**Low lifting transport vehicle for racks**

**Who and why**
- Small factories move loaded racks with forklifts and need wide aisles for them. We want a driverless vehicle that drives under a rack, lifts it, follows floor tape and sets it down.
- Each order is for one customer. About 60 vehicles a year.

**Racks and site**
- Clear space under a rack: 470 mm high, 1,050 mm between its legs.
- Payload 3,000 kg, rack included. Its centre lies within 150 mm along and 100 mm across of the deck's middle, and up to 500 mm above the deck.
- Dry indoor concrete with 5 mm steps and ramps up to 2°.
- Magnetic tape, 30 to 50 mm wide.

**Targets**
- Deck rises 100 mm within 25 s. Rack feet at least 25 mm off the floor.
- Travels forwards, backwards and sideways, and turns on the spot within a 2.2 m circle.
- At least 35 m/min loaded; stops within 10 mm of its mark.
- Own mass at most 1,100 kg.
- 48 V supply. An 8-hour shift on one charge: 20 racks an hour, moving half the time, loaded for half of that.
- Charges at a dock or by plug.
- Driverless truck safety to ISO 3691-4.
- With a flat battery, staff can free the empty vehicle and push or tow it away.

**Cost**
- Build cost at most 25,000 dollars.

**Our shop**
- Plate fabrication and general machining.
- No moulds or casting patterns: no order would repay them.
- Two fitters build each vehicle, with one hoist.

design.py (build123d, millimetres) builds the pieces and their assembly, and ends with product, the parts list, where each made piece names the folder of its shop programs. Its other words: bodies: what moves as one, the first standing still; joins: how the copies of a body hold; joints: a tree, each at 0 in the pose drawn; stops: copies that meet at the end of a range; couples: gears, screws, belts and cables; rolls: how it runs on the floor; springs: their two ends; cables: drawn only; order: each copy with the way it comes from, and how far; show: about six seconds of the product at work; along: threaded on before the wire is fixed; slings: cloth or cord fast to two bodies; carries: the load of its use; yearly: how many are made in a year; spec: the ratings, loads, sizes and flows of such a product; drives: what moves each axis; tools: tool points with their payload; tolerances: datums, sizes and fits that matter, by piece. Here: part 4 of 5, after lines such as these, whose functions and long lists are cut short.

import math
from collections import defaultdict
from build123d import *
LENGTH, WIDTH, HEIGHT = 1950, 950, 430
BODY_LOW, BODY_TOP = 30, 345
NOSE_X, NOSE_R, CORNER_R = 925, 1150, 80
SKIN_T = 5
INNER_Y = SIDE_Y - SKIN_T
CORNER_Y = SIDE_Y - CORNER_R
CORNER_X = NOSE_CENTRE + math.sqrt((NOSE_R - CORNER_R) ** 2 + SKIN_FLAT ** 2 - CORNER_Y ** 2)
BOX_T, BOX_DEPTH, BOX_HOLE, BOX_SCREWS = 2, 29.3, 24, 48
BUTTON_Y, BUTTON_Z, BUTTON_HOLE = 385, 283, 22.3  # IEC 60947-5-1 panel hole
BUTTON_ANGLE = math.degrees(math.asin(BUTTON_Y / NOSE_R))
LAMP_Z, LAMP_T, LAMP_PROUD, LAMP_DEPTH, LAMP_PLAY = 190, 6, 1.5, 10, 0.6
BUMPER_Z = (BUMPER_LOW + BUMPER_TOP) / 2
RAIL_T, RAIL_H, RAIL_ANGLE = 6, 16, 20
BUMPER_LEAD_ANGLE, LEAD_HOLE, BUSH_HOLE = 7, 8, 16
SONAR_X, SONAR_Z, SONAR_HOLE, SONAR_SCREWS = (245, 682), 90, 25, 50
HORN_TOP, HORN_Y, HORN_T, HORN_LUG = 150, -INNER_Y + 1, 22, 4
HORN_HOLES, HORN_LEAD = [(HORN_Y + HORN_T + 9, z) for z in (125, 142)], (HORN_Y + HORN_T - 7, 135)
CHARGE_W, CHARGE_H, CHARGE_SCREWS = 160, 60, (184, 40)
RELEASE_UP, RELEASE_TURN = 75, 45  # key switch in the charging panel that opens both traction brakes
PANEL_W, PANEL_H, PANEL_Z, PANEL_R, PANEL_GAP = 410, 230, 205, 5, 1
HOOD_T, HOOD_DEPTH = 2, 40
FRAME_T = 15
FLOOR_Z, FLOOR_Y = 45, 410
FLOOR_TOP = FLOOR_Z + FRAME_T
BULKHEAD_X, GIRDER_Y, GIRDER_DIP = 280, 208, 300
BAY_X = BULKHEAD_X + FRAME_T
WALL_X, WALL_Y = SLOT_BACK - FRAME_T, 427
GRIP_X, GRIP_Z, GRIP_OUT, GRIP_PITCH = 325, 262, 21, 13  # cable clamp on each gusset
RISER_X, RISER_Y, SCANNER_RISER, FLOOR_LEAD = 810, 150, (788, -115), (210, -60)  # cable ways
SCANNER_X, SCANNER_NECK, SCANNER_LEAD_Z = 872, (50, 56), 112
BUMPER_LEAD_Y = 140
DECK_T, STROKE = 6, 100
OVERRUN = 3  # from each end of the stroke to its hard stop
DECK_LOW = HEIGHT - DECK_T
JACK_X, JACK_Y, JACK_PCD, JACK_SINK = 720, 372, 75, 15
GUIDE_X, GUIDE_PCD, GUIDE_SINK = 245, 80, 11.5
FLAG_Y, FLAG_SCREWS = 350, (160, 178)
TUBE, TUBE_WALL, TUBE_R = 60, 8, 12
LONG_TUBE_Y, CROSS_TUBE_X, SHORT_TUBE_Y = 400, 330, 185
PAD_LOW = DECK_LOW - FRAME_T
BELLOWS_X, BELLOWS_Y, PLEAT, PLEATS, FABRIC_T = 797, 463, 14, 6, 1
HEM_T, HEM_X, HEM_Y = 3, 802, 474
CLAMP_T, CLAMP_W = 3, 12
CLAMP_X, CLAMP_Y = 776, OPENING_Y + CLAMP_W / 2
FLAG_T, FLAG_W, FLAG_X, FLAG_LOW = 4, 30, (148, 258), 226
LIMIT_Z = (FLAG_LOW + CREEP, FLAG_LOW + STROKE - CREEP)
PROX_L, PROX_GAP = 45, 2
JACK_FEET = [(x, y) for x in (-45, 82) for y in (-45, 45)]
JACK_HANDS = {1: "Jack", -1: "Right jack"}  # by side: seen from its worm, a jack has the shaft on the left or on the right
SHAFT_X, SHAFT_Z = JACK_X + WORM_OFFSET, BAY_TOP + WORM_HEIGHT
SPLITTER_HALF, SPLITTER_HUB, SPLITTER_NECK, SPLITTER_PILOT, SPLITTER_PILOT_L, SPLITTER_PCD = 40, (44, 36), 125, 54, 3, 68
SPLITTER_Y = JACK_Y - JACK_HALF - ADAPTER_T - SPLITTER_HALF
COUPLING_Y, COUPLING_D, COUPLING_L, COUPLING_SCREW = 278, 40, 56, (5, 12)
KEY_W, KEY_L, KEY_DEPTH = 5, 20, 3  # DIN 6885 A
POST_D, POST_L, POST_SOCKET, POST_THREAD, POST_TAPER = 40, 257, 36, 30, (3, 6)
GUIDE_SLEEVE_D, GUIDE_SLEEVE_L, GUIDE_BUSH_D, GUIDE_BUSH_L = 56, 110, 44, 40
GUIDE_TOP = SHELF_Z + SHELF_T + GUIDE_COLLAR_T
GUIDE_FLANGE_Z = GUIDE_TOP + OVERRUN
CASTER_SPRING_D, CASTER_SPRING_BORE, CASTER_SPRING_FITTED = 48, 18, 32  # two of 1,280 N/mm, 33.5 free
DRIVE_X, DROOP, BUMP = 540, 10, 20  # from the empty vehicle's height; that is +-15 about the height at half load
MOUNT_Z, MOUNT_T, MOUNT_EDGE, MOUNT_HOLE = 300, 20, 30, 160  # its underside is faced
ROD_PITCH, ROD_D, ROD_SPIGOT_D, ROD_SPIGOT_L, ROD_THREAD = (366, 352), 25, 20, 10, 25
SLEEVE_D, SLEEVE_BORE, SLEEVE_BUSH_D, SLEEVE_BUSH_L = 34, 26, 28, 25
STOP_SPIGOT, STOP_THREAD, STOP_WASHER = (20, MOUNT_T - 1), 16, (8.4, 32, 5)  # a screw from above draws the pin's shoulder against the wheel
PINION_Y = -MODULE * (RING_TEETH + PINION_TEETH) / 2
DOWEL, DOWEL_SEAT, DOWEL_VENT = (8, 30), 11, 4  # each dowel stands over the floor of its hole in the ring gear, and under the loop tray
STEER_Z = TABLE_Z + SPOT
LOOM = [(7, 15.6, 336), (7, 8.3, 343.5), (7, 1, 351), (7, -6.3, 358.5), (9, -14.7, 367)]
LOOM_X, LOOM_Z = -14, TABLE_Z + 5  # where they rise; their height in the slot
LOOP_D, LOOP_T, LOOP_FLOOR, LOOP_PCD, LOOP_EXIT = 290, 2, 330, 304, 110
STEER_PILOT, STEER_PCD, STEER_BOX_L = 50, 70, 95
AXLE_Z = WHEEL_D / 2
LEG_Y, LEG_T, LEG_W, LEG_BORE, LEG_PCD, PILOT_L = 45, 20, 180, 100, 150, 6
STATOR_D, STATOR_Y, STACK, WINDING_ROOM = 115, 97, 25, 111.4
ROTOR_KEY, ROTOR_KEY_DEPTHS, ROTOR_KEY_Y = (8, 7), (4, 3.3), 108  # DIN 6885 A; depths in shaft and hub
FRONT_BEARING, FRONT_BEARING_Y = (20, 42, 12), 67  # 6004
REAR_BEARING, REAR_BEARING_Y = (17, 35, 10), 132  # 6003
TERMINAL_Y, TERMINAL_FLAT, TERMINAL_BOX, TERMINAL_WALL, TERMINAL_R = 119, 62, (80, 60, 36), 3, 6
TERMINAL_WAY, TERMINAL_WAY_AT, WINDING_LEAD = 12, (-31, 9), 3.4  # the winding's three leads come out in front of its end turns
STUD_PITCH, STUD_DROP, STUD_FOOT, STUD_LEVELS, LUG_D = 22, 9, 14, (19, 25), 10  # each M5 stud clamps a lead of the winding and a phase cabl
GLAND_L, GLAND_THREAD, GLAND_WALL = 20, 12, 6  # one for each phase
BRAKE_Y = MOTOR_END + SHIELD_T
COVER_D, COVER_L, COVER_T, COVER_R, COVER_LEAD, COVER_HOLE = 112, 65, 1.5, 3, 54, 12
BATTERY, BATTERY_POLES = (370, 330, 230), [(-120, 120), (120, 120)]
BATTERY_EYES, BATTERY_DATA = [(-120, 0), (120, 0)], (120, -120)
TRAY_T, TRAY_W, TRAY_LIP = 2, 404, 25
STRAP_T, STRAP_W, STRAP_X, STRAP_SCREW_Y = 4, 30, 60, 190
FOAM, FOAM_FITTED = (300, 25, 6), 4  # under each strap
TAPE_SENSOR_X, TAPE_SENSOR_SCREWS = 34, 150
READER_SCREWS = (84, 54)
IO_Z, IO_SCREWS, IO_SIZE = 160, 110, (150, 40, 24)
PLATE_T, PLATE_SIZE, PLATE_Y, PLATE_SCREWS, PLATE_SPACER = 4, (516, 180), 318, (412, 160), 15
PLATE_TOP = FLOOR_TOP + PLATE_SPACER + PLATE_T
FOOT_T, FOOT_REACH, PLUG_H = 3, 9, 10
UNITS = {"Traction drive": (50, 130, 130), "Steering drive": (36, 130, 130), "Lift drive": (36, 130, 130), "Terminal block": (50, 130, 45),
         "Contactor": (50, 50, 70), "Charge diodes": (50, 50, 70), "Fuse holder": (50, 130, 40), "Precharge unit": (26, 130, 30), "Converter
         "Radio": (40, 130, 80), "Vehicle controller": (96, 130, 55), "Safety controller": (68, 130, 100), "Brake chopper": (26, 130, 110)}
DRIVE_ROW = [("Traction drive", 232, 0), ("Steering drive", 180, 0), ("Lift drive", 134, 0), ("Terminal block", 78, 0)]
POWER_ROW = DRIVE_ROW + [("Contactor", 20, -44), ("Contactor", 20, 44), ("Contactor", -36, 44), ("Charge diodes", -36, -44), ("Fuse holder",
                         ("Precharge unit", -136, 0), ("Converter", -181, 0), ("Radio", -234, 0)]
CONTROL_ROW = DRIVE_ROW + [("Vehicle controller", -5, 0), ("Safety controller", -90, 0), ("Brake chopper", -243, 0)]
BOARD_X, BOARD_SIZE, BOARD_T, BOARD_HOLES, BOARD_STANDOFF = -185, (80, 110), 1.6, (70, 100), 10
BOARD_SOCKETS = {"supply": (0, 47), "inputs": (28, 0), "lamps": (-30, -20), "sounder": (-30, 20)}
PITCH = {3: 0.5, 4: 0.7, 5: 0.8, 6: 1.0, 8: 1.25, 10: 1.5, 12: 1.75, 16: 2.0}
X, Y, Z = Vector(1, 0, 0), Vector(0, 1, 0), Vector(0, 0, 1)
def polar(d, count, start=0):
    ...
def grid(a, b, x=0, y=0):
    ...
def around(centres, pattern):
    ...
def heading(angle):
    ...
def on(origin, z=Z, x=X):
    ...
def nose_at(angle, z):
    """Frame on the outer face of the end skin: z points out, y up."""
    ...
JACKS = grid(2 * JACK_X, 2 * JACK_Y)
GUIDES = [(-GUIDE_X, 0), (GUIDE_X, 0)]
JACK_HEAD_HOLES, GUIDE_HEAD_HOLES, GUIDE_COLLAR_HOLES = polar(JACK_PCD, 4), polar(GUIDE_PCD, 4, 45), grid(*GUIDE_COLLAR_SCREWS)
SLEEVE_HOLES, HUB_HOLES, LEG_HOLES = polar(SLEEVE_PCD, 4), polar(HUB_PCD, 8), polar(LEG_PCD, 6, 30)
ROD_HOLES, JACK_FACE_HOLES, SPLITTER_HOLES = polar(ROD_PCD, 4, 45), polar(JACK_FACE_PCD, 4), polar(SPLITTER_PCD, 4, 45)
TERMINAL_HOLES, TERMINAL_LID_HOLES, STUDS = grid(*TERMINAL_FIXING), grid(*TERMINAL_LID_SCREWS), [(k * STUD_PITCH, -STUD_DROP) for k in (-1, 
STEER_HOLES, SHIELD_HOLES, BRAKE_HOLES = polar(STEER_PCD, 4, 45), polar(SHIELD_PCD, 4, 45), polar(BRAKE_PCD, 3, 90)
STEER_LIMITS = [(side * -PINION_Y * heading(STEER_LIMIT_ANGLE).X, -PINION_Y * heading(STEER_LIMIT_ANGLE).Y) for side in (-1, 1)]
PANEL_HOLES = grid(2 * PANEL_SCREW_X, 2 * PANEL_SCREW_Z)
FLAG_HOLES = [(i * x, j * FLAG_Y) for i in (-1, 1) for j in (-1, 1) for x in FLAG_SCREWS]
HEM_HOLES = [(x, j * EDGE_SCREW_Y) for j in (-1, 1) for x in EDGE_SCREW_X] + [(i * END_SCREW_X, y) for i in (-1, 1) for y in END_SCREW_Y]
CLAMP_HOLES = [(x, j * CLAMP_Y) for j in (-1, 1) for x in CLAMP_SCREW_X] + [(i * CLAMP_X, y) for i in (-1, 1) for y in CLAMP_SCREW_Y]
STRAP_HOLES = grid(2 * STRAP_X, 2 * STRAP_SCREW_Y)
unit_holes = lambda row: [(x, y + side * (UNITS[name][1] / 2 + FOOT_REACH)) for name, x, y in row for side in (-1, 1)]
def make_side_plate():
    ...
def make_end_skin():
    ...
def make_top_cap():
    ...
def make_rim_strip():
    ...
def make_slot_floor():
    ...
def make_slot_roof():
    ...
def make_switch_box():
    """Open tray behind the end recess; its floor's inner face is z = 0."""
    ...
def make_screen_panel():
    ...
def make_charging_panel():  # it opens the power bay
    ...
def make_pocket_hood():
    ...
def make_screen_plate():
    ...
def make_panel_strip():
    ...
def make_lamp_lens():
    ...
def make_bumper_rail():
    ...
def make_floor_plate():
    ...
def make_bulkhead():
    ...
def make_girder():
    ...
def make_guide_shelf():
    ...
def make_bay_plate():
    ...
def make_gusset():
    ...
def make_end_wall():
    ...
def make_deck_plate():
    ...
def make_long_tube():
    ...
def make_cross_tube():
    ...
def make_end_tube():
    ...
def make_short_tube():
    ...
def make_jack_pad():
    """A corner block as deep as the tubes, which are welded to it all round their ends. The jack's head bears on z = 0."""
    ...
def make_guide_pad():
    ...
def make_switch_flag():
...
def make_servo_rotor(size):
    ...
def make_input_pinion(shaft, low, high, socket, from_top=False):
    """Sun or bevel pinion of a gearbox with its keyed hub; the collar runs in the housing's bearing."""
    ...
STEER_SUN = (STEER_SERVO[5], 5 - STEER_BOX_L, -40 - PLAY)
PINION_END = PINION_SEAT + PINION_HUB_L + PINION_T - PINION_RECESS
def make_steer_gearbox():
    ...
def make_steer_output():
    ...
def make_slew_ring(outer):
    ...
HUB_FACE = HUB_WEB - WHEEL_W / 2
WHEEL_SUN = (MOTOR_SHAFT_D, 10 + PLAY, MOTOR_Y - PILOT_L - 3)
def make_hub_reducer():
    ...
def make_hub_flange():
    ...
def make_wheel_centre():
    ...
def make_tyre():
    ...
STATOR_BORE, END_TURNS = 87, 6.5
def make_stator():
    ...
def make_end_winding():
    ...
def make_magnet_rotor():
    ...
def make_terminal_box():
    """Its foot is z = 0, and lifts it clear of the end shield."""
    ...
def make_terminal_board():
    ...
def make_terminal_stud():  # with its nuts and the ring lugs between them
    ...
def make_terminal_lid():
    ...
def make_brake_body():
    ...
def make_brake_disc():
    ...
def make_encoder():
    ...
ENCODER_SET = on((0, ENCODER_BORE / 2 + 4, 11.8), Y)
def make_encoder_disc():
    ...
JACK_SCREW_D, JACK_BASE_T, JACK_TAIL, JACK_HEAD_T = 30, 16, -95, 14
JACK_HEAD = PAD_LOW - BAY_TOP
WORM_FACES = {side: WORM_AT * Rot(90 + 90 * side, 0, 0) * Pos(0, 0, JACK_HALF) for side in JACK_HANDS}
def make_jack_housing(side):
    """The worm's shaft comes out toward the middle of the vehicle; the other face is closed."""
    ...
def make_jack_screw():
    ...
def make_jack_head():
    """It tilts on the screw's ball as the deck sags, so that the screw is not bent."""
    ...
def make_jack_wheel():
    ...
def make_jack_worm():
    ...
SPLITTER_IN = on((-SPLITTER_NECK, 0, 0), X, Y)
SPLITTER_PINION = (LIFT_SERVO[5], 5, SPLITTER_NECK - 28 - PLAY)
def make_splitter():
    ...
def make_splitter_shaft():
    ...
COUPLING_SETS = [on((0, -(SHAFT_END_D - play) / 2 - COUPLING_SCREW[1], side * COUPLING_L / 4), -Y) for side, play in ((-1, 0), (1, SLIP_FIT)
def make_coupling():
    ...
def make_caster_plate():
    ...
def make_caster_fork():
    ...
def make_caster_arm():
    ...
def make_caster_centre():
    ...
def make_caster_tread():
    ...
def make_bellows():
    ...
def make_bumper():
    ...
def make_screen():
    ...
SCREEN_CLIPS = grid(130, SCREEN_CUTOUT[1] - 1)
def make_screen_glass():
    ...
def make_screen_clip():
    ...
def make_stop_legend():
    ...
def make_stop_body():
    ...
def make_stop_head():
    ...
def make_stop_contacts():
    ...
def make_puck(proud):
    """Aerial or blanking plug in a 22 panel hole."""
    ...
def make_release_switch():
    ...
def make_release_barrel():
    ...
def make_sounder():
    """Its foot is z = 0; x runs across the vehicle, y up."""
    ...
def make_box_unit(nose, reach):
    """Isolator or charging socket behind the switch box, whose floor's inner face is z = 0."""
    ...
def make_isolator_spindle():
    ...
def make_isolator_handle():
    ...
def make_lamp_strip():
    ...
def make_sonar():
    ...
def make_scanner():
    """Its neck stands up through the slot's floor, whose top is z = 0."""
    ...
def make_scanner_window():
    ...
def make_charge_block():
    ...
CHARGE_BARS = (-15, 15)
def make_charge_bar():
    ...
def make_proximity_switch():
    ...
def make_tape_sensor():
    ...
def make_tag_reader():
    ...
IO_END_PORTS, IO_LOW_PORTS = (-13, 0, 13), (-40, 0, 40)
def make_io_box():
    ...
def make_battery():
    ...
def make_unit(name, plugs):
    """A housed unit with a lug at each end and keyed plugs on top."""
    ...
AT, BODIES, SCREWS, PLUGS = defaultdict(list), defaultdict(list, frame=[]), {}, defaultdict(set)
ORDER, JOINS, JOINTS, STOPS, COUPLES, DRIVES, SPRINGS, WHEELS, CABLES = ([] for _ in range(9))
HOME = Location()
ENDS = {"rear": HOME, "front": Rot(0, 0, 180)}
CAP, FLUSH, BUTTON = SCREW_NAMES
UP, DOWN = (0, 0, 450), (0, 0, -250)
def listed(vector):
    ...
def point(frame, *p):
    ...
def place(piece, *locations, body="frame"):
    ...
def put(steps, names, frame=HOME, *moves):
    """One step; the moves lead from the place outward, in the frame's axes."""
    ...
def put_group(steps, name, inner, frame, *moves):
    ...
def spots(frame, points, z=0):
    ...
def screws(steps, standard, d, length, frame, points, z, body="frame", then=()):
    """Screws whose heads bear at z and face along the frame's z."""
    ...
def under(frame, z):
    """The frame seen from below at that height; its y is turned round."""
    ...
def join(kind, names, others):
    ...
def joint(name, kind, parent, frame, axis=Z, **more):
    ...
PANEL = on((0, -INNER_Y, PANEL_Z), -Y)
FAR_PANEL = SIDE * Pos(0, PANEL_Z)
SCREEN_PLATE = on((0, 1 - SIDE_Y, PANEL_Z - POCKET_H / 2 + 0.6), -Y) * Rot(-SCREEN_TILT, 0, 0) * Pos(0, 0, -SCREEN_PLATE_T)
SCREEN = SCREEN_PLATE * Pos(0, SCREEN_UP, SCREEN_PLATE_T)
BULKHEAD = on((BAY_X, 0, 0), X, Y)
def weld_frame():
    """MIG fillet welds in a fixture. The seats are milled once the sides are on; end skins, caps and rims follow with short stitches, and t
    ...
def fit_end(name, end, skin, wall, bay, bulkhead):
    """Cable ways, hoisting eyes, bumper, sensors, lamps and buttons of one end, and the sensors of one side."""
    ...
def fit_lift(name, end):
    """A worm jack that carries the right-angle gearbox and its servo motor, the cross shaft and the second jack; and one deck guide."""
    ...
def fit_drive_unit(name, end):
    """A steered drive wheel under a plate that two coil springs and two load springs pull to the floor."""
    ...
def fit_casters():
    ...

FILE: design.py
def fit_electrics():
    join("press", put(ORDER, place("Cable bush", Pos(*FLOOR_LEAD, FLOOR_TOP)), HOME, (0, 0, 20), (-60, 0, 0), UP), FLOOR)
    join("press", put(ORDER, place("Cable bush", on((BULKHEAD_X, *HORN_LEAD), -X, Y)), HOME, (-20, 0, 0), DOWN), WELDED["rear"][3])
    put(ORDER, place("Sounder", BULKHEAD), HOME, (0, 8, 0), DOWN)
    screws(ORDER, CAP, 4, 12, BULKHEAD, HORN_HOLES, HORN_LUG)
    put(ORDER, place("Tag reader", Pos(0, 0, FLOOR_Z)), HOME, DOWN)
    screws(ORDER, CAP, 5, 16, under(HOME, FLOOR_Z - 8), grid(*READER_SCREWS), 0)
    for end, piece, row in zip(ENDS.values(), ("Power plate", "Control plate"), (POWER_ROW, CONTROL_ROW)):
        steps, top = [], end * Pos(0, PLATE_Y, PLATE_TOP)
        put(steps, place(piece, top * Pos(0, 0, -PLATE_T)))
        put(steps, [place(name, top * Pos(x, y))[0] for name, x, y in row], top, UP)
        screws(steps, CAP, 4, 8, top, unit_holes(row), FOOT_T)
        if row is CONTROL_ROW:
            holes = grid(*BOARD_HOLES, BOARD_X)
            put(steps, place("Standoff", *spots(top, holes)), top, UP)
            put(steps, place("Output board", top * Pos(BOARD_X, 0, BOARD_STANDOFF)), top, UP)
            screws(steps, CAP, 3, 6, top, holes, BOARD_STANDOFF + BOARD_T)
        put(ORDER, place("Spacer sleeve", *spots(top, grid(*PLATE_SCREWS), -PLATE_T - PLATE_SPACER)), top, UP)
        put_group(ORDER, piece.lower(), steps, top, UP)
        screws(ORDER, CAP, 6, 30, top, grid(*PLATE_SCREWS), 0)
    tray = Pos(0, 0, FLOOR_TOP + TRAY_T)
    put(ORDER, place("Battery tray", Pos(0, 0, FLOOR_TOP)), HOME, UP)
    put(ORDER, place("Battery", tray), HOME, UP)
    for x in (-STRAP_X, STRAP_X):
        steps, frame = [], tray * Pos(x, 0) * Rot(0, 0, 90)
        strap = put(steps, place("Battery strap", frame))
        join("glue", put(steps, place("Strap foam", frame * Pos(0, 0, BATTERY[2] + FOAM_FITTED)), HOME, DOWN), strap)
        put_group(ORDER, "strap " + strap[0][-1], steps, HOME, UP)
    screws(ORDER, CAP, 8, 20, tray, STRAP_HOLES, STRAP_T)
    steps = []
    put(steps, place("Charging panel", FAR_PANEL))
    pad, bars = place("Charge block", FAR_PANEL), place("Charge bar", *spots(FAR_PANEL, [(0, y) for y in CHARGE_BARS]))
    put(steps, pad + bars, FAR_PANEL, (0, 0, -45))
    join("glue", bars, pad)
    screws(steps, FLUSH, 4, 16, FAR_PANEL, grid(*CHARGE_SCREWS), SKIN_T)
    lock = FAR_PANEL * Pos(0, RELEASE_UP, SKIN_T)
    switch = put(steps, place("Release switch", lock) + place("Release barrel", lock, body="brake release"), lock, (0, 0, 50))
    put(steps, place("Panel nut", lock * Pos(0, 0, -SKIN_T - 6)), lock, (0, 0, -50))
    joint("brake release", "hinge", "frame", lock, range=[0, RELEASE_TURN], holds_by=switch)  # its detent is inside it
    put_group(ORDER, "charging panel", steps, FAR_PANEL, (0, 0, 150))
    screws(ORDER, FLUSH, 5, 12, FAR_PANEL, PANEL_HOLES, SKIN_T)
    steps = []
    panel = put(steps, place("Screen panel", PANEL))
    plate = put(steps, place("Screen plate", SCREEN_PLATE), PANEL, (0, 0, -80))
    hood = put(steps, place("Pocket hood", PANEL * on((0, 0, -HOOD_DEPTH / 2), Y)), PANEL, (0, 0, -80))
    join("weld", hood, panel + plate)
    join("weld", plate, panel)
    screen, glass = place("Screen", SCREEN), place("Screen glass", SCREEN)
    put(steps, screen + glass, SCREEN, (0, 0, 100))
    join("glue", glass, screen)
    for x, y in SCREEN_CLIPS:
        clip = SCREEN * Pos(x, y) * Rot(0, 0, 0 if y > 0 else 180)
        join("clamp", put(steps, place("Screen clip", clip), clip, (0, 4.5, 0), (0, 0, -60)), screen)
    put_group(ORDER, "screen panel", steps, PANEL, (0, 0, 150))
    screws(ORDER, FLUSH, 5, 12, PANEL, PANEL_HOLES, SKIN_T)

def fit_deck(sleeves):
    both = lambda frame: [end * frame for end in ENDS.values()]
    steps, hem = [], Pos(0, 0, DECK_LOW - HEM_T)
    bellows = put(steps, place("Bellows", HOME))
    hems = put(steps, place("Long hem", *both(hem), body="lift"), HOME, UP) + put(steps, place("Short hem", *both(hem), body="lift"), HOME, UP)
    join("glue", hems, bellows)
    put_group(ORDER, "bellows", steps, HOME, UP)
    put(ORDER, place("Long clamp", *both(Pos(0, CLAMP_Y, BODY_TOP + FABRIC_T))), HOME, UP)
    put(ORDER, place("Short clamp", *both(Pos(CLAMP_X, 0, BODY_TOP + FABRIC_T) * Rot(0, 0, 90))), HOME, UP)
    screws(ORDER, BUTTON, 4, 10, HOME, CLAMP_HOLES, BODY_TOP + FABRIC_T + CLAMP_T)
    steps, middle, across = [], DECK_LOW - TUBE / 2, Rot(0, 0, 90)
    deck = put(steps, place("Deck plate", Pos(0, 0, DECK_LOW), body="lift"))
    pads = [Pos(x, y, PAD_LOW) * Rot(0, 0, 0 if x > 0 else 180) for x, y in JACKS]
    for piece, locations in (("Jack pad", pads), ("Guide pad", spots(HOME, GUIDES, PAD_LOW)), ("Long tube", both(Pos(0, LONG_TUBE_Y, middle))),
                             ("End tube", both(Pos(JACK_X, 0, middle) * across)), ("Cross tube", [Pos(x, 0, middle) * across for x in (-CROSS_TUBE_X, 0, CROSS_TUBE_X)]),
                             ("Short tube", spots(HOME, grid(CROSS_TUBE_X, 2 * SHORT_TUBE_Y), middle))):
        join("weld", put(steps, place(piece, *locations, body="lift"), HOME, DOWN), deck)
    for first, second, pairs in (("Long tube", "Jack pad", "12 14 21 23"), ("End tube", "Jack pad", "13 14 21 22"), ("Long tube", "Cross tube", "11 12 13 21 22 23"),
                                 ("Short tube", "Cross tube", "11 12 21 22 32 33 42 43")):
        JOINS.extend([f"{first}-{a}", f"{second}-{b}", "weld"] for a, b in pairs.split())
    put(steps, place("Switch flag", *both(Pos(0, FLAG_Y)), *both(Pos(0, -FLAG_Y)), body="lift"), HOME, DOWN)
    screws(steps, FLUSH, 4, 10, HOME, FLAG_HOLES, HEIGHT, "lift")
    # The posts go down with the deck: they enter their sleeves before the flags pass the switches and the jacks' heads find their pockets.
    for name, end in ENDS.items():
        inner, guide = [], end * Pos(GUIDE_X, 0, 0)
        flange = put(inner, place("Guide flange", guide * Pos(0, 0, GUIDE_FLANGE_Z), body="lift"))
        put(inner, place("Guide post", guide * Pos(0, 0, GUIDE_FLANGE_Z + POST_SOCKET - POST_L), body="lift"), end, DOWN)
        screws(inner, CAP, 12, 30, guide, [(0, 0)], PAD_LOW - 13, "lift")
        put_group(steps, name + " guide post", inner, end, DOWN)
    STOPS.append({"joint": "lift", "at": -OVERRUN, "between": flange + sleeves[-1]})
    screws(steps, BUTTON, 6, 30, HOME, around(GUIDES, GUIDE_HEAD_HOLES), DECK_LOW, "lift")  # tightened once the deck is down
    put_group(ORDER, "deck", steps, HOME, UP)
    screws(ORDER, BUTTON, 8, 30, HOME, around(JACKS, JACK_HEAD_HOLES), DECK_LOW, "lift")
    screws(ORDER, FLUSH, 3, 10, HOME, HEM_HOLES, HEIGHT, "lift")


joint("lift", "slide", "frame", Pos(GUIDE_X, 0, GUIDE_TOP), range=[-OVERRUN, STROKE + OVERRUN])
FLOOR, WELDED = weld_frame()
GUIDE_SLEEVES = []
for end_name, end_frame in ENDS.items():
    fit_end(end_name, end_frame, *WELDED[end_name])
    GUIDE_SLEEVES.append(fit_lift(end_name, end_frame))
    fit_drive_unit(end_name, end_frame)
fit_electrics()
fit_casters()
fit_deck(GUIDE_SLEEVES)


# ================================================================ Cables
GRIP_Y = GIRDER_Y + FRAME_T + GRIP_OUT
OUTER_Y = GRIP_Y + GRIP_PITCH  # the clamp's second row


def cable(d, colour, frame, *route):
    """Straight runs between the corners of the route, bent to 3.4 diameters. A body's name holds for the points after it."""
    body, points = "frame", []
    for item in route:
        if isinstance(item, str):
            body = item
        else:
            points.append((body, point(frame, item)))
    ways = [(b - a).normalized() for (_, a), (_, b) in zip(points, points[1:])]
    through = [(*points[0], ways[0])]
    for (body, p), before, after in zip(points[1:], ways, ways[1:]):
        reach = 3.4 * d * math.tan(math.radians(before.get_angle(after)) / 2)
        through += [(body, p - before * reach, before), (body, p + after * reach, after)]
    through.append((*points[-1], ways[-1]))
    CABLES.append({"d": d, "finish": colour + " rubber", "through": [[body, listed(p), listed(w)] for body, p, w in through]})


def pair(d, frame, *route, apart=Y):
    """A red and a black core side by side."""
    for colour, side in (("red", -1), ("black", 1)):
        cable(d, colour, frame * Pos(apart * side * (d / 2 + 0.1)), *route)


def plug(row, index, x, y):
    name, unit_x, unit_y = row[index]
    PLUGS[name].add((x, y))
    return Vector(unit_x + x, PLATE_Y + unit_y + y, PLATE_TOP + UNITS[name][2] + PLUG_H)


def terminal(column, line):
    return plug(DRIVE_ROW, 3, 17 * column, 18 * line)


def opposite(p):
    x, y, z = p
    return Vector(-x, -y, z)


def gripped(k):
    """Height of one of the three holes in a row of a gusset's clamp."""
    return GRIP_Z + k * GRIP_PITCH


def drop(end, z):
    return (end.X, end.Y, z), end


def over(start, end, z, *via):
    return start, (start.X, start.Y, z), *[(x, y, z) for x, y in via], *drop(end, z)


def wire_end(name, end):
    """The drives, switches and sensors of one end and of its side bay."""
    fork, mount = name + " steering", name + " suspension"
    drive = lambda index, x, line: plug(DRIVE_ROW, index, x, 18 * line)
    unit = lambda x, y, z: (DRIVE_X + x, y, z)
    cover, servo = AXLE_Z + COVER_D / 2, STEER_Z - STEER_BOX_L - STEER_SERVO[1] + SERVO_PLUG_BACK

    def loop(k, start, row, x, hole):
        """Through the turntable's cleat, up the mast, once round the tray and out through its comb, then down into the clamp on the gusset."""
        _, y, z = LOOM[k]
        at = lambda r, angle: unit(*(heading(angle) * r + Z * z))
        turn = [at(76 + 0.7 * step ** 2 + step, 80 - 40 * step) for step in range(8)]
        return (unit(start, y, LOOM_Z), unit(LOOM_X, y, LOOM_Z), unit(LOOM_X, y, z), unit(LOOM_X, 52, z), mount, *turn, at(108, LOOP_EXIT),
                "frame", at(row / heading(LOOP_EXIT).Y, LOOP_EXIT), (x, row, z), (x, row, gripped(hole)))

    box = on((DRIVE_X, 0, AXLE_Z), Y, -X) * TERMINAL_AT
    for k, stud in enumerate(STUDS):
        lead = Vector(STATOR_Y - END_TURNS - WINDING_LEAD / 2 - TERMINAL_Y, TERMINAL_WAY_AT[1] + (k - 1) * (WINDING_LEAD + 0.2), STUD_LEVELS[0])
        lug = Vector(*stud, STUD_LEVELS[0])
        cable(WINDING_LEAD, "brown", end * box, fork, (lead.X, lead.Y, STATOR_D / 2 - TERMINAL_FLAT - 8), lead, lug + (lead - lug).normalized() * LUG_D / 2)
        start, x = point(box, *stud, STUD_LEVELS[1]), 118 + 8 * k
        cable(LOOM[k][0], "orange", end, fork, start + Z * LUG_D / 2, (start.X, start.Y, 205), unit(x, 70 + 15 * k, 240), *loop(k, x, OUTER_Y, 404 - 13 * k, k - 1),
              (278, OUTER_Y, gripped(k - 1)), *drop(drive(0, 14 - 11 * k, -3), gripped(k - 1)))
    cable(LOOM[3][0], "green", end, fork, unit(0, BRAKE_Y + COVER_LEAD, cover - 3), unit(0, BRAKE_Y + COVER_LEAD, 220), unit(142, 145, 220), *loop(3, 142, GRIP_Y, 400, 0),
          (239, GRIP_Y, gripped(0)), *drop(drive(0, -19, -3), gripped(0)))
    cable(LOOM[4][0], "orange", end, fork, unit(STEER_SERVO[0] / 2 + SERVO_PLUG, PINION_Y, servo), unit(90, PINION_Y, servo), unit(90, PINION_Y, 240), *loop(4, 135, GRIP_Y, 385, 1),
          (215, GRIP_Y, gripped(1)), *drop(drive(1, 0, -3), gripped(1)))
    for (x, y), side, z in zip(STEER_LIMITS, (1, -1), (285, 275)):
        cable(4, "grey", end, mount, unit(x, y, MOUNT_Z + PROX_L), "frame", unit(x, y, 393), (380 - 6 * side, 318, 393), (380 - 6 * side, 318, z), *drop(drive(1, -7 * side, 0), z))
    lift = drive(2, 0, -2)
    cable(10, "orange", end, (SHAFT_X - SPLITTER_NECK - LIFT_SERVO[1] - SERVO_PLUG, SPLITTER_Y, SHAFT_Z), (430, SPLITTER_Y, SHAFT_Z), (380, lift.Y, SHAFT_Z), *drop(lift, SHAFT_Z))
    tail = FLAG_X[1] + PROX_GAP + PROX_L
    cable(4, "grey", end, (tail, FLAG_Y, LIMIT_Z[1]), (tail + 18, FLAG_Y, LIMIT_Z[1]), (tail + 18, 318, 306), *drop(drive(2, 7, 0), 306))
    cable(4, "grey", end, (tail, -FLAG_Y, LIMIT_Z[0]), (tail + 18, -FLAG_Y, LIMIT_Z[0]), (tail + 18, -325, 270), (230, -325, 270), (145, -325, 304), (145, 290, 304),
          *drop(drive(2, -7, 0), 304))
    pair(7, end, *over(terminal(1, 3), drive(0, 0, 3), 250))
    pair(4, end, *over(terminal(1, 2), drive(1, 0, 2), 244))
    pair(5, end, *over(terminal(1, -3), drive(2, 0, -3), 242))
    for a, b in ((terminal(1, 1), drive(2, -7, 1)), (drive(2, 7, 1), drive(1, -7, 1)), (drive(1, 7, 1), drive(0, 0, 1))):
        cable(4, "purple", end, *over(a, b, 238))
    # the sensor box on the end wall
    x = WALL_X - IO_SIZE[2] / 2
    port = lambda side, k: (x, side * (IO_SIZE[0] / 2 + PLUG_H), IO_Z + IO_END_PORTS[k])
    low = lambda k, z: drop(Vector(x, IO_LOW_PORTS[k], IO_Z - IO_SIZE[1] / 2 - PLUG_H), z)
    sonar = INNER_Y - 30
    for side in (-1, 1):
        lamp = CORNER_Y + math.sqrt((CORNER_R - LAMP_DEPTH - 2) ** 2 - (x - CORNER_X) ** 2)
        pair(2, end, (x, side * lamp, LAMP_Z), (x, side * 434, LAMP_Z), (x, side * 434, IO_Z), port(side, 1), apart=X)
        cable(4, "grey", end, (SONAR_X[1], side * sonar, SONAR_Z), (SONAR_X[1], side * 420, SONAR_Z), (x, side * 420, SONAR_Z), (x, side * 420, port(side, 0)[2]), port(side, 0))
        cable(4, "grey", end, (side * SONAR_X[0], sonar, SONAR_Z), (side * SONAR_X[0], 422, SONAR_Z), (side * SONAR_X[0], 422, 280), (side * 135, 388, 280), *drop(terminal(min(side, 0), 2), 280))
    stop = nose_at(BUTTON_ANGLE, BUTTON_Z)
    cable(5, "yellow", end, point(stop, -10, 0, -38), point(stop, -35, 0, -38), (825, 215, BUTTON_Z), (x, RISER_Y, BUTTON_Z), (x, RISER_Y, port(1, 2)[2]), port(1, 2))
    across = [(240, -OUTER_Y, gripped(1)), (200, -295, gripped(1)), (135, -295, gripped(1))] if name == "rear" else [(180, -OUTER_Y, gripped(1)), (180, -OUTER_Y, 337), (180, -40, 337), (-40, 200, 337)]
    socket = opposite(plug(CONTROL_ROW, 5, -12 if name == "rear" else 12, -36))
    cable(6, "yellow", end, (SCANNER_X - 25, 0, SCANNER_LEAD_Z), (770, 0, SCANNER_LEAD_Z), (*SCANNER_RISER, 135), (*SCANNER_RISER, 322),
          (760, -OUTER_Y, 322), (430, -OUTER_Y, 322), (375, -OUTER_Y, gripped(1)), *across, *drop(point(end, socket), across[-1][2]))
    lead = nose_at(BUMPER_LEAD_ANGLE, BUMPER_Z)
    cable(4, "yellow", end, point(lead, 0, 0, RAIL_T), point(lead, 0, 0, -25), (860, BUMPER_LEAD_Y, BUMPER_Z + 5), (802, BUMPER_LEAD_Y, BUMPER_Z + 5), (802, BUMPER_LEAD_Y, 110), *low(2, 110))
    cable(5, "grey", end, (WALL_X - TAPE_SENSOR_X, -90, 58), (WALL_X - TAPE_SENSOR_X, -135, 58), (WALL_X - TAPE_SENSOR_X, -135, 108), *low(0, 108))
    cable(9, "black", end, port(-1, 2), (x, -RISER_Y, port(-1, 2)[2]), (x, -RISER_Y, 310), (x, -GRIP_Y, 310), (430, -GRIP_Y, 310), (375, -GRIP_Y, gripped(1)),
          (-125, -GRIP_Y, gripped(1)), *drop(opposite(terminal(1, 0)), gripped(1)))
    cable(5, "grey", end, (90, INNER_Y - TAPE_SENSOR_X, 58), (140, INNER_Y - TAPE_SENSOR_X, 58), (140, INNER_Y - TAPE_SENSOR_X, 268), (125, 392, 268), *drop(terminal(0, 3), 268))


def wire_middle():
    """Battery, isolator, contactors, charging, controllers and screen."""
    power = lambda index, x, y: plug(POWER_ROW, index, x, y)
    control = lambda index, x, y: opposite(plug(CONTROL_ROW, index, x, y))
    board = lambda name: opposite(Vector(BOARD_X, PLATE_Y, PLATE_TOP + BOARD_STANDOFF + BOARD_T) + BOARD_SOCKETS[name])
    plus, minus = (Vector(x, y, FLOOR_TOP + TRAY_T + BATTERY[2] + PLUG_H) for x, y in BATTERY_POLES)
    first, second, charging, diodes, fuse, precharge, converter, radio = range(4, 12)
    controller, safety, chopper = 4, 5, 6
    main_way, supply_way, charge_way, wake_way, precharge_way = (27 * k for k in range(-2, 3))  # the fuses: 125, 15, 50, 15 and 5 A
    cable(10, "red", HOME, *over(plus, power(fuse, -16, main_way), 340))
    cable(10, "black", HOME, *over(minus, terminal(1, -2), 340))
    cable(5, "purple", HOME, *over(Vector(*BATTERY_DATA, plus.Z), control(controller, -30, -18), 324))
    # From the unit behind each end recess, over the lift shaft and through the clamp
    recess = lambda x, y, run, k: ((x, -31, 284), (x, y, 296), (run + 75, y, 296), (run, -GRIP_Y, gripped(k)))
    upper, lower = recess(868, -268, 400, 0), recess(845, -GRIP_Y, 420, -1)
    cable(10, "red", HOME, *map(opposite, upper), (-122, GRIP_Y, gripped(0)), *drop(power(fuse, 16, main_way), gripped(0)))
    cable(10, "red", HOME, *map(opposite, lower), (-40, GRIP_Y, gripped(-1)), *drop(power(first, -14, -17), gripped(-1)))
    cable(7, "red", HOME, *upper, (260, -GRIP_Y, gripped(0)), (215, -280, gripped(0)), (160, -280, gripped(0)), (160, -280, 322), (160, 300, 322), *drop(power(diodes, 14, 0), 322))
    cable(7, "black", HOME, *lower, (0, -GRIP_Y, gripped(-1)), *drop(opposite(terminal(-1, 0)), gripped(-1)))
    cable(4, "grey", HOME, (856, -31, 256), (856, -60, 256), (856, -90, 308), (856, -282, 308), (420, -282, 308), (370, -OUTER_Y, gripped(-1)), (110, -OUTER_Y, gripped(-1)),
          *drop(control(safety, 12, -18), gripped(-1)))
    cable(10, "red", HOME, *over(power(first, 14, 0), power(second, -14, -17), 196))
    cable(10, "red", HOME, *over(power(second, 14, 2), terminal(-1, -1), 196))
    cable(10, "red", HOME, *over(terminal(-1, -3), opposite(terminal(0, -3)), 312))
    cable(10, "black", HOME, *over(terminal(0, -3), opposite(terminal(-1, -3)), 312))
    cable(8, "purple", HOME, *over(terminal(0, 0), opposite(terminal(0, 0)), 330))
    # The leads to both side panels have a loop, so that the panel can be drawn out and unplugged.
    for colour, side, bar, end in (("red", -1, CHARGE_BARS[1], power(diodes, -14, 0)), ("black", 1, CHARGE_BARS[0], terminal(-1, 3))):
        z = PANEL_Z + bar
        cable(7, colour, HOME, (40 * side, INNER_Y - 24, z), (40 * side, 420, z), (95 * side, 420, z), (95 * side, 420, z + 70), *drop(end, z + 70))
    cable(4, "grey", HOME, (0, INNER_Y - 24, PANEL_Z), (0, 408, PANEL_Z), (0, 408, 250), *drop(terminal(0, -1), 250))
    cable(5, "blue", HOME, (0, INNER_Y - 35, PANEL_Z + RELEASE_UP), (0, 400, PANEL_Z + RELEASE_UP), (0, 400, 318), (70, 400, 318), *drop(terminal(0, 1), 318))
    cable(7, "red", HOME, *over(power(diodes, 0, 17), power(charging, 14, 0), 186))
    cable(7, "red", HOME, *over(power(charging, -14, 0), power(fuse, 16, charge_way), 186))
    charged = power(fuse, -16, charge_way)
    cable(7, "red", HOME, charged, (charged.X, charged.Y, 190), (-130, 210, 336), *drop(plus - X * 9, 336))
    # Each tap reaches its fuse at the full size of the cable that it leaves.
    cable(10, "red", HOME, *over(power(first, -14, 17), power(fuse, 16, supply_way), 212))
    cable(10, "red", HOME, *over(power(second, -14, 0), power(fuse, 16, precharge_way), 226))
    cable(7, "red", HOME, *over(power(charging, 14, 17), power(fuse, 16, wake_way), 200))
    cable(5, "red", HOME, *over(power(fuse, -16, supply_way), power(converter, 0, supply_way), 170))
    cable(5, "red", HOME, *over(power(fuse, -16, wake_way), power(converter, 0, wake_way), 170))
    cable(4, "red", HOME, *over(power(fuse, -16, precharge_way), power(precharge, 0, 14), 150))
    cable(4, "red", HOME, *over(power(precharge, 0, -14), terminal(-1, -2), 240))
    cable(5, "black", HOME, *over(power(converter, 12, 0), terminal(-1, 0), 252))
    cable(7, "blue", HOME, *over(power(converter, 0, 50), terminal(-1, 1), 276))
    for coil, x in ((power(first, 17, -17), -12), (power(second, 17, 17), 0), (power(charging, -17, -17), 12)):
        cable(4, "yellow", HOME, *over(coil, control(safety, x, -54), 342 + x / 3))
    cable(4, "yellow", HOME, *over(power(precharge, 0, -54), control(safety, -12, -18), 348))
    cable(5, "green", HOME, *over(power(radio, 0, -54), control(controller, -30, -54), 322, (-150, 240)))
    # A hard-wired lead from the safety controller to each of the six drives (its socket, height and way), and one from the far terminal block
    near = [((0, 54), 262, (-100, -290)), ((12, 54), 258, (-100, -400)), ((24, 54), 246, (-100, -340))]
    far = [((-24, -54), 330, (185, 230)), ((-24, -18), 332, (105, -230)), ((-24, 54), 306, (130, -230))]
    for end, leads in ((ENDS["front"], near), (ENDS["rear"], far)):
        for index, (socket, z, via) in enumerate(leads):
            cable(5, "yellow", HOME, *over(control(safety, *socket), point(end, plug(DRIVE_ROW, index, 0, -18)), z, via))
    cable(7, "yellow", HOME, *over(control(safety, 24, -54), terminal(0, -2), 332, (80, 230)))
    pair(5, HOME, *over(control(chopper, 0, -18), opposite(terminal(0, 1)), 254))
    cable(7, "blue", HOME, *over(control(controller, 0, -18), opposite(terminal(-1, -1)), 185))
    cable(7, "yellow", HOME, *over(control(safety, 0, 18), opposite(terminal(-1, 1)), 222))
    cable(4, "purple", HOME, *over(control(controller, -30, 0), control(safety, 0, 0), 210))
    cable(5, "grey", HOME, *over(control(controller, -30, 36), board("inputs"), 215, (140, -354)))
    cable(5, "blue", HOME, *over(opposite(terminal(-1, 3)), board("supply"), 235, (-30, -345), (120, -345)))
    cable(6, "grey", HOME, *over(opposite(terminal(1, -2)), board("lamps"), 240))
    cable(6, "green", HOME, point(SCREEN, 40, -40, -34), point(SCREEN, 40, -40, -62), (45, -405, 270), *drop(control(controller, 0, 54), 270))
    cable(5, "grey", HOME, (READER_SCREWS[0] / 2 + 9, 0, 35), (*FLOOR_LEAD, 35), (*FLOOR_LEAD, 312), (210, -150, 312), (60, -225, 312), *drop(control(controller, -30, -36), 312))
    aerial = ENDS["front"] * nose_at(-BUTTON_ANGLE, BUTTON_Z)
    bend = point(aerial, 0, 0, -44)
    cable(3, "black", HOME, point(aerial, 0, 0, -24), bend, (bend.X, bend.Y, 316), (bend.X, 304, 316), (-260, 304, 316), *drop(power(radio, 0, -18), 316))
    pair(2, HOME, (BAY_X, *HORN_LEAD), (BULKHEAD_X - 16, *HORN_LEAD), (210, -425, HORN_LEAD[1]), *drop(board("sounder"), HORN_LEAD[1]), apart=X + Y)


for end_name, end_frame in ENDS.items():
    wire_end(end_name, end_frame)
wire_middle()


def copies(piece, shape):
    return [location * shape for location in AT[piece]]


if __name__ == "__main__":
    assembly = Compound(children=[
        *copies("Floor plate", make_floor_plate()),  # Floor plate
        *copies("Girder", make_girder()),  # Girder
        *copies("Bulkhead", make_bulkhead()),  # Bulkhead
        *copies("Guide shelf", make_guide_shelf()),  # Guide shelf
        *copies("Bay plate", make_bay_plate()),  # Bay plate
        *copies("Gusset", make_gusset()),  # Gusset
        *copies("End wall", make_end_wall()),  # End wall
        *copies("Slot floor", make_slot_floor()),  # Slot floor
        *copies("Slot roof", make_slot_roof()),  # Slot roof
        *copies("Side plate", make_side_plate()),  # Side plate
        *copies("Panel strip", make_panel_strip()),  # Panel strip
        *copies("End skin", make_end_skin()),  # End skin
        *copies("Switch box", make_switch_box()),  # Switch box
        *copies("Top cap", make_top_cap()),  # Top cap
        *copies("Rim strip", make_rim_strip()),  # Rim strip
        *copies("Cable bush", make_bush(BUSH_HOLE, FRAME_T, 10)),  # Cable bush
        *copies("Edge trim", make_edge_trim()),  # Edge trim
        *copies("Eye bolt", make_eye_bolt()),  # Eye bolt
        *copies("Thin nut M16", make_thin_nut(16, 24)),  # Thin nut M16
        *copies("Cable clamp", make_cable_clamp()),  # Cable clamp
        *copies("Lead bush", make_bush(LEAD_HOLE, SKIN_T, 4.6)),  # Lead bush
        *copies("Bumper rail", make_bumper_rail()),  # Bumper rail
        *copies("Bumper", make_bumper()),  # Bumper
        *copies("End bracket", make_end_bracket()),  # End bracket
        *copies("Tape sensor", make_tape_sensor()),  # Tape sensor
        *copies("Side bracket", make_side_bracket()),  # Side bracket
        *copies("Sonar", make_sonar()),  # Sonar
        *copies("Sensor box", make_io_box()),  # Sensor box
        *copies("Scanner", make_scanner()),  # Scanner
        *copies("Scanner window", make_scanner_window()),  # Scanner window
        *copies("Lamp lens", make_lamp_lens()),  # Lamp lens
        *copies("Lamp strip", make_lamp_strip()),  # Lamp strip
        *copies("Stop legend", make_stop_legend()),  # Stop legend
        *copies("Stop button", make_stop_body()),  # Stop button
        *copies("Stop head", make_stop_head()),  # Stop head
        *copies("Blanking plug", make_puck(3)),  # Blanking plug
        *copies("Panel nut", make_hexagon(22, 28, 6)),  # Panel nut
        *copies("Stop contacts", make_stop_contacts()),  # Stop contacts
        *copies("Charging socket", make_box_unit(BOX_HOLE - 0.4, 22)),  # Charging socket
        *copies("Splitter shaft", make_splitter_shaft()),  # Splitter shaft
        *copies("Splitter pinion", make_input_pinion(*SPLITTER_PINION, LIFT_SERVO[6] - 4)),  # Splitter pinion
        *copies("Splitter", make_splitter()),  # Splitter
        *copies("Lift servo", make_servo_case(LIFT_SERVO, True)),  # Lift servo
        *copies("Lift servo rotor", make_servo_rotor(LIFT_SERVO)),  # Lift servo rotor
        *copies("Cross shaft", make_cross_shaft()),  # Cross shaft
        *copies("Key", make_key(KEY_W, KEY_W)),  # Key
        *copies("Coupling guard", make_coupling_guard()),  # Coupling guard
        *copies("Coupling", make_coupling()),  # Coupling
        *copies("Jack worm", make_jack_worm()),  # Jack worm
        *copies("Jack", make_jack_housing(1)),  # Jack
        *copies("Jack wheel", make_jack_wheel()),  # Jack wheel
        *copies("Jack screw", make_jack_screw()),  # Jack screw
        *copies("Jack head", make_jack_head()),  # Jack head
        *copies("Right jack worm", make_jack_worm()),  # Right jack worm
        *copies("Right jack", make_jack_housing(-1)),  # Right jack
        *copies("Right jack wheel", make_jack_wheel()),  # Right jack wheel
        *copies("Right jack screw", make_jack_screw()),  # Right jack screw
        *copies("Right jack head", make_jack_head()),  # Right jack head
        *copies("Gearbox flange", make_gearbox_flange()),  # Gearbox flange
        *copies("Guide sleeve", make_guide_sleeve()),  # Guide sleeve
        *copies("Guide bush", make_ring(POST_D, GUIDE_BUSH_D, GUIDE_BUSH_L)),  # Guide bush
        *copies("Guide flange", make_guide_flange()),  # Guide flange
        *copies("Guide post", make_guide_post()),  # Guide post
        *copies("Proximity switch", make_proximity_switch()),  # Proximity switch
        *copies("Switch nut", make_hexagon(12, 17, 4)),  # Switch nut
        *copies("Rod sleeve", make_rod_sleeve()),  # Rod sleeve
        *copies("Rod bush", make_ring(ROD_D, SLEEVE_BUSH_D, SLEEVE_BUSH_L)),  # Rod bush
        *copies("Turntable", make_turntable()),  # Turntable
        *copies("Wheel leg", make_wheel_leg()),  # Wheel leg
        *copies("Cable cleat", make_cable_cleat()),  # Cable cleat
        *copies("Cable mast", make_cable_mast()),  # Cable mast
        *copies("Loop tray", make_loop_tray()),  # Loop tray
        *copies("Hub flange", make_hub_flange()),  # Hub flange
        *copies("Hub sun", make_input_pinion(*WHEEL_SUN, 30, True)),  # Hub sun
        *copies("Hub reducer", make_hub_reducer()),  # Hub reducer
        *copies("Motor housing", make_motor_housing()),  # Motor housing
        *copies("Stator", make_stator()),  # Stator
        *copies("End winding", make_end_winding()),  # End winding
        *copies("Motor shaft", make_motor_shaft()),  # Motor shaft
        *copies("Rotor key", make_key(*ROTOR_KEY)),  # Rotor key
        *copies("Rotor hub", make_rotor_hub()),  # Rotor hub
        *copies("Magnet rotor", make_magnet_rotor()),  # Magnet rotor
        *copies("Front bearing inner ring", make_bearing_ring(FRONT_BEARING, False)),  # Front bearing inner ring
        *copies("Front bearing outer ring", make_bearing_ring(FRONT_BEARING, True)),  # Front bearing outer ring

        *copies("Rear bearing inner ring", make_bearing_ring(REAR_BEARING, False)),  # Rear bearing inner ring
        *copies("Rear bearing outer ring", make_bearing_ring(REAR_BEARING, True)),  # Rear bearing outer ring
        *copies("Shaft seal", make_shaft_seal_seal()),  # Shaft seal
        *copies("Wave washer", make_wave_washer()),  # Wave washer
        *copies("End shield", make_end_shield()),  # End shield
        *copies("Brake", make_brake_body()),  # Brake
        *copies("Brake disc", make_brake_disc()),  # Brake disc
        *copies("Circlip", make_circlip()),  # Circlip
        *copies("Encoder plate", make_encoder_plate()),  # Encoder plate
        *copies("Encoder", make_encoder()),  # Encoder
        *copies("Encoder disc", make_encoder_disc()),  # Encoder disc
        *copies("Set screw", make_set_screw(3, 4)),  # Set screw
        *copies("Coupling screw", make_set_screw(*COUPLING_SCREW)),  # Coupling screw
        *copies("Brake cover", make_brake_cover()),  # Brake cover
        *copies("Grommet", make_grommet()),  # Grommet
        *copies("Terminal box", make_terminal_box()),  # Terminal box
        *copies("Terminal board", make_terminal_board()),  # Terminal board
        *copies("Terminal stud", make_terminal_stud()),  # Terminal stud
        *copies("Terminal lid", make_terminal_lid()),  # Terminal lid
        *copies("Motor gland", make_gland(GLAND_THREAD, GLAND_WALL, 15, GLAND_L, 7.2)),  # Motor gland
        *copies("Wheel centre", make_wheel_centre()),  # Wheel centre
        *copies("Tyre", make_tyre()),  # Tyre
        *copies("Steering output", make_steer_output()),  # Steering output
        *copies("Steering sun", make_input_pinion(*STEER_SUN, STEER_SERVO[6] - 4)),  # Steering sun
        *copies("Steering gearbox", make_steer_gearbox()),  # Steering gearbox
        *copies("Steering servo", make_servo_case(STEER_SERVO, False)),  # Steering servo
        *copies("Steering servo rotor", make_servo_rotor(STEER_SERVO)),  # Steering servo rotor
        *copies("Pinion", make_pinion()),  # Pinion
        *copies("Washer M8", make_ring(8.4, 32, 2)),  # Washer M8
        *copies("Pinion guard", make_pinion_guard()),  # Pinion guard
        *copies("Slew spacer", make_slew_spacer()),  # Slew spacer
        *copies("Wheel plate", make_wheel_plate()),  # Wheel plate
        *copies("Ring gear", make_ring_gear()),  # Ring gear
        *copies("Thin nut M8", make_thin_nut(8, 13)),  # Thin nut M8
        *copies("Dowel", make_dowel(*DOWEL)),  # Dowel
        *copies("Stop pin", make_stop_pin()),  # Stop pin
        *copies("Stop washer", make_ring(*STOP_WASHER)),  # Stop washer
        *copies("Slew outer ring", make_slew_ring(True)),  # Slew outer ring
        *copies("Slew inner ring", make_slew_ring(False)),  # Slew inner ring
        *copies("Guide rod", make_guide_rod()),  # Guide rod
        *copies("Spring", make_spring()),  # Spring
        *copies("Load spring", make_load_spring()),  # Load spring
        *copies("Spring seat", make_spring_seat()),  # Spring seat
        *copies("Aerial", make_puck(18)),  # Aerial
        *copies("Isolator", make_box_unit(BOX_HOLE - 0.4, 4)),  # Isolator
        *copies("Isolator spindle", make_isolator_spindle()),  # Isolator spindle
        *copies("Isolator handle", make_isolator_handle()),  # Isolator handle
        *copies("Sounder", make_sounder()),  # Sounder
        *copies("Tag reader", make_tag_reader()),  # Tag reader
        *copies("Power plate", make_power_plate()),  # Power plate
        *copies("Traction drive", make_unit("Traction drive", PLUGS["Traction drive"])),  # Traction drive
        *copies("Steering drive", make_unit("Steering drive", PLUGS["Steering drive"])),  # Steering drive
        *copies("Lift drive", make_unit("Lift drive", PLUGS["Lift drive"])),  # Lift drive
        *copies("Terminal block", make_unit("Terminal block", PLUGS["Terminal block"])),  # Terminal block
        *copies("Contactor", make_unit("Contactor", PLUGS["Contactor"])),  # Contactor
        *copies("Charge diodes", make_unit("Charge diodes", PLUGS["Charge diodes"])),  # Charge diodes
        *copies("Fuse holder", make_unit("Fuse holder", PLUGS["Fuse holder"])),  # Fuse holder
        *copies("Precharge unit", make_unit("Precharge unit", PLUGS["Precharge unit"])),  # Precharge unit
        *copies("Converter", make_unit("Converter", PLUGS["Converter"])),  # Converter
        *copies("Radio", make_unit("Radio", PLUGS["Radio"])),  # Radio
        *copies("Spacer sleeve", make_ring(6.4, 12, PLATE_SPACER)),  # Spacer sleeve
        *copies("Control plate", make_control_plate()),  # Control plate
        *copies("Vehicle controller", make_unit("Vehicle controller", PLUGS["Vehicle controller"])),  # Vehicle controller
        *copies("Safety controller", make_unit("Safety controller", PLUGS["Safety controller"])),  # Safety controller
        *copies("Brake chopper", make_unit("Brake chopper", PLUGS["Brake chopper"])),  # Brake chopper
        *copies("Standoff", make_standoff()),  # Standoff
        *copies("Output board", make_output_board()),  # Output board
        *copies("Battery tray", make_battery_tray()),  # Battery tray
        *copies("Battery", make_battery()),  # Battery
        *copies("Battery strap", make_battery_strap()),  # Battery strap
        *copies("Strap foam", make_strap_foam()),  # Strap foam
        *copies("Charging panel", make_charging_panel()),  # Charging panel
        *copies("Charge block", make_charge_block()),  # Charge block
        *copies("Charge bar", make_charge_bar()),  # Charge bar
        *copies("Release switch", make_release_switch()),  # Release switch
        *copies("Release barrel", make_release_barrel()),  # Release barrel
        *copies("Screen panel", make_screen_panel()),  # Screen panel
        *copies("Screen plate", make_screen_plate()),  # Screen plate
        *copies("Pocket hood", make_pocket_hood()),  # Pocket hood
        *copies("Screen", make_screen()),  # Screen
        *copies("Screen glass", make_screen_glass()),  # Screen glass
        *copies("Screen clip", make_screen_clip()),  # Screen clip
        *copies("Caster plate", make_caster_plate()),  # Caster plate
        *copies("Caster fork", make_caster_fork()),  # Caster fork
        *copies("Caster arm", make_caster_arm()),  # Caster arm
        *copies("Caster spring", make_ring(CASTER_SPRING_BORE, CASTER_SPRING_D, CASTER_SPRING_FITTED)),  # Caster spring
        *copies("Caster centre", make_caster_centre()),  # Caster centre
        *copies("Caster tread", make_caster_tread()),  # Caster tread
        *copies("Bellows", make_bellows()),  # Bellows
        *copies("Long hem", make_long_hem()),  # Long hem
        *copies("Short hem", make_short_hem()),  # Short hem
        *copies("Long clamp", make_long_clamp()),  # Long clamp
        *copies("Short clamp", make_short_clamp()),  # Short clamp
        *copies("Deck plate", make_deck_plate()),  # Deck plate
        *copies("Jack pad", make_jack_pad()),  # Jack pad
        *copies("Guide pad", make_guide_pad()),  # Guide pad
        *copies("Long tube", make_long_tube()),  # Long tube
        *copies("End tube", make_end_tube()),  # End tube
        *copies("Cross tube", make_cross_tube()),  # Cross tube
        *copies("Short tube", make_short_tube()),  # Short tube
        *copies("Switch flag", make_switch_flag()),  # Switch flag
        *copies("Countersunk screw M3x10", make_screw(FLUSH, 3, 10)),  # Countersunk screw M3x10
        *copies("Countersunk screw M4x10", make_screw(FLUSH, 4, 10)),  # Countersunk screw M4x10
        *copies("Countersunk screw M4x16", make_screw(FLUSH, 4, 16)),  # Countersunk screw M4x16
        *copies("Countersunk screw M5x12", make_screw(FLUSH, 5, 12)),  # Countersunk screw M5x12
        *copies("Countersunk screw M6x20", make_screw(FLUSH, 6, 20)),  # Countersunk screw M6x20
        *copies("Cap screw M3x6", make_screw(CAP, 3, 6)),  # Cap screw M3x6
        *copies("Cap screw M4x8", make_screw(CAP, 4, 8)),  # Cap screw M4x8
        *copies("Cap screw M4x10", make_screw(CAP, 4, 10)),  # Cap screw M4x10
        *copies("Cap screw M4x12", make_screw(CAP, 4, 12)),  # Cap screw M4x12
        *copies("Cap screw M4x16", make_screw(CAP, 4, 16)),  # Cap screw M4x16
        *copies("Cap screw M4x25", make_screw(CAP, 4, 25)),  # Cap screw M4x25
        *copies("Cap screw M5x16", make_screw(CAP, 5, 16)),  # Cap screw M5x16
        *copies("Cap screw M5x55", make_screw(CAP, 5, 55)),  # Cap screw M5x55
        *copies("Cap screw M6x20", make_screw(CAP, 6, 20)),  # Cap screw M6x20
        *copies("Cap screw M6x30", make_screw(CAP, 6, 30)),  # Cap screw M6x30
        *copies("Cap screw M6x90", make_screw(CAP, 6, 90)),  # Cap screw M6x90
        *copies("Cap screw M8x20", make_screw(CAP, 8, 20)),  # Cap screw M8x20
        *copies("Cap screw M8x25", make_screw(CAP, 8, 25)),  # Cap screw M8x25
        *copies("Cap screw M8x30", make_screw(CAP, 8, 30)),  # Cap screw M8x30
        *copies("Cap screw M8x35", make_screw(CAP, 8, 35)),  # Cap screw M8x35
        *copies("Cap screw M8x45", make_screw(CAP, 8, 45)),  # Cap screw M8x45
        *copies("Cap screw M10x25", make_screw(CAP, 10, 25)),  # Cap screw M10x25
        *copies("Cap screw M12x25", make_screw(CAP, 12, 25)),  # Cap screw M12x25
        *copies("Cap screw M12x30", make_screw(CAP, 12, 30)),  # Cap screw M12x30
        *copies("Button screw M4x10", make_screw(BUTTON, 4, 10)),  # Button screw M4x10
        *copies("Button screw M6x25", make_screw(BUTTON, 6, 25)),  # Button screw M6x25
        *copies("Button screw M6x30", make_screw(BUTTON, 6, 30)),  # Button screw M6x30
        *copies("Button screw M8x16", make_screw(BUTTON, 8, 16)),  # Button screw M8x16
        *copies("Button screw M8x30", make_screw(BUTTON, 8, 30)),  # Button screw M8x30
    ])


# ================================================================ The product
YELLOW, S235, S355, ALLOY, ALUMINIUM = "#f2ee0c paint", "mild steel S235", "structural steel S355", "alloy steel 42CrMo4", "aluminium 6061-T6"
MADE = [  # material, finish, pieces
    (S235, YELLOW, "Side plate, Charging panel, End skin, Top cap, Rim strip, Slot floor, Slot roof, Switch box, Screen panel, Pocket hood, Screen plate, Panel strip"),
    (S355, YELLOW, "Floor plate, Bulkhead, Girder, Guide shelf, Bay plate, Gusset, End wall, Deck plate, Long tube, Cross tube, End tube, Short tube, Jack pad, Guide pad"),
    (S355, "dark grey paint", "Wheel plate, Turntable, Wheel leg"),
    (S235, "black paint", "Bumper rail, Long hem, Short hem"),
    (S235, "zinc steel", "Switch flag, Battery tray, Battery strap, Encoder plate, Power plate, Control plate"),
    ("galvanised steel DX51D", "zinc steel", "Long clamp, Short clamp"),
    ("steel C45", "blackened steel", "Guide sleeve, Guide flange, Cross shaft, Rod sleeve, Spring seat, Slew spacer, End shield, Gearbox flange"),
    (ALLOY, "chrome", "Guide post, Guide rod"),
    (ALLOY, "blackened steel", "Ring gear, Pinion"),
    (ALLOY, "steel", "Motor shaft"),
    (ALUMINIUM, "aluminium", "Motor housing, Rotor hub"),
    ("stainless steel 304", "stainless steel 304", "Side bracket, End bracket"),
    ("PA12", "black plastic", "Coupling guard, Pinion guard, Cable mast, Loop tray"),
    ("aluminium 1050-H14", "aluminium", "Brake cover"),
    ("acrylic", "#1414d8 plastic", "Lamp lens"),
    ("spring steel", "blue paint", "Spring"),
    ("FR4", "green", "Output board"),
    ("steel C45", "blackened steel", "Stop pin"),
]


def thread(d, points, z0, z1, male=False, pitch=None, frame=HOME):
    return [{"male": male, "d": d, "pitch": pitch or PITCH[d], "from": listed(point(frame, x, y, z0)), "to": listed(point(frame, x, y, z1))} for x, y in points]


def bought(name, *parts):
    """The parts of one unit as sold: piece, material, finish, grams and threads."""
    return {piece: {"bought": name, "material": material, "finish": finish, "grams": grams, **({"threads": sum(threads, [])} if threads else {})}
            for piece, material, finish, grams, *threads in parts}


CENTRE = [(0, 0)]
BOX_THREADS = thread(4, grid(BOX_SCREWS, BOX_SCREWS), -BOX_T, -BOX_T - 12)


def bought_jack(side, shaft):
    hand = JACK_HANDS[side]
    return bought(f"worm gear screw jack 25 kN, worm shaft on the {shaft}, keyed right-hand lead screw Tr30x6 self-locking, self-aligning ball head, worm reducer 6:1, "
                  f"stroke {STROKE + 2 * OVERRUN}, sealed",
                  (hand, "ductile iron", "blue paint", 5200, thread(12, JACK_FEET, 0, JACK_BASE_T), thread(6, JACK_FACE_HOLES, 0, -12, frame=WORM_FACES[side])),
                  (hand + " screw", "steel C45", "steel", 1600), (hand + " head", "steel C45", "steel", 1000, thread(8, JACK_HEAD_HOLES, JACK_HEAD, JACK_HEAD - JACK_HEAD_T)),
                  (hand + " wheel", "phosphor bronze", "bronze", 900), (hand + " worm", "steel C45", "steel", 320))


BOUGHT = {
    **bought_jack(1, "left"),
    **bought_jack(-1, "right"),
    **bought("right-angle bevel planetary gearbox 10:1, 80 frame, hollow shaft 16, flange mounted, 60 N m, sealed",
             ("Splitter", "cast iron", "blue paint", 4500, thread(6, polar(LIFT_SERVO[3], 4, 45), 0, 16, frame=SPLITTER_IN)),
             ("Splitter shaft", "steel C45", "steel", 600), ("Splitter pinion", "steel C45", "steel", 560)),
    **bought("servo motor 48 V 750 W, 2.39 N m, 3000 rpm, 80 flange, 24 V brake, absolute encoder, IP65",
             ("Lift servo", "aluminium", "black paint", 2700), ("Lift servo rotor", "steel C45", "steel", 1100)),
    **bought("jaw coupling 40 x 56, keyed bores 16, tapped for set screws, 17 N m",
             ("Coupling", "steel C45", "blackened steel", 430, *[thread(COUPLING_SCREW[0], CENTRE, 0, -COUPLING_SCREW[1], frame=frame) for frame in COUPLING_SETS])),
    **bought("servo motor 48 V 400 W, 1.27 N m, 3000 rpm, 60 flange, absolute safety encoder PL d, IP65",
             ("Steering servo", "aluminium", "black paint", 1000), ("Steering servo rotor", "steel C45", "steel", 400)),
    **bought("planetary gearbox 50:1, 80 frame, shaft 25, 110 N m, sealed",
             ("Steering gearbox", "steel C45", "red paint", 1900, thread(6, STEER_HOLES, 0, -14), thread(4, polar(STEER_SERVO[3], 4, 45), -STEER_BOX_L, 12 - STEER_BOX_L)),
             ("Steering output", "steel C45", "steel", 780, thread(8, CENTRE, PINION_END - 0.3, PINION_END - 20)), ("Steering sun", "steel C45", "steel", 230)),
    **bought("sealed crossed roller bearing 90 x 210 x 25, twelve counterbored holes in each ring, static 76.8 kN",
             ("Slew outer ring", "bearing steel", "ground steel", 3040), ("Slew inner ring", "bearing steel", "ground steel", 1860)),
    **bought("planetary wheel hub reducer 56:1, 400 N m, 800 N m in an emergency stop, taper roller bearings for 15 kN, lip seal",
             ("Hub reducer", "ductile iron", "grey paint", 6300, thread(8, LEG_HOLES, LEG_Y, 20)),
             ("Hub flange", "steel C45", "steel", 2600, thread(8, HUB_HOLES, HUB_FACE, HUB_FACE + 18)), ("Hub sun", "steel C45", "steel", 200)),
    **bought("drive wheel 250 x 75, polyurethane 93 Shore A bonded to a cast iron centre, pilot 50, 8 holes on 80, 1300 kg",
             ("Wheel centre", "cast iron", "#2394ac paint", 5750), ("Tyre", "polyurethane", "#c81414 plastic", 1600)),
    **bought("frameless torque motor 115 x 25, bore 72, 4.3 N m, 12 N m peak, wound for 2900 rpm at 48 V and 34 A, thermistor",
             ("Stator", "laminated silicon steel", "steel", 549), ("End winding", "copper, potted", "copper", 185), ("Magnet rotor", "steel ring with neodymium magnets", "nickel", 367)),
    **bought("spring-applied brake 8 N m, 24 V 25 W, bore 14, 103 x 42.8", ("Brake", S235, "zinc steel", 1356), ("Brake disc", "steel hub, aluminium disc with linings", "black linings", 144)),
    **bought("hollow shaft encoder 1000 pulses with commutation tracks, 5 V, bore 10 with set screw",
             ("Encoder", "aluminium", "black paint", 45), ("Encoder disc", "stainless steel 304", "steel", 25, thread(3, CENTRE, 0, -4, frame=ENCODER_SET))),
    **bought("rotary shaft seal 17 x 30 x 7, type A, nbr", ("Shaft seal", "rubber", "black rubber", 7.4)),
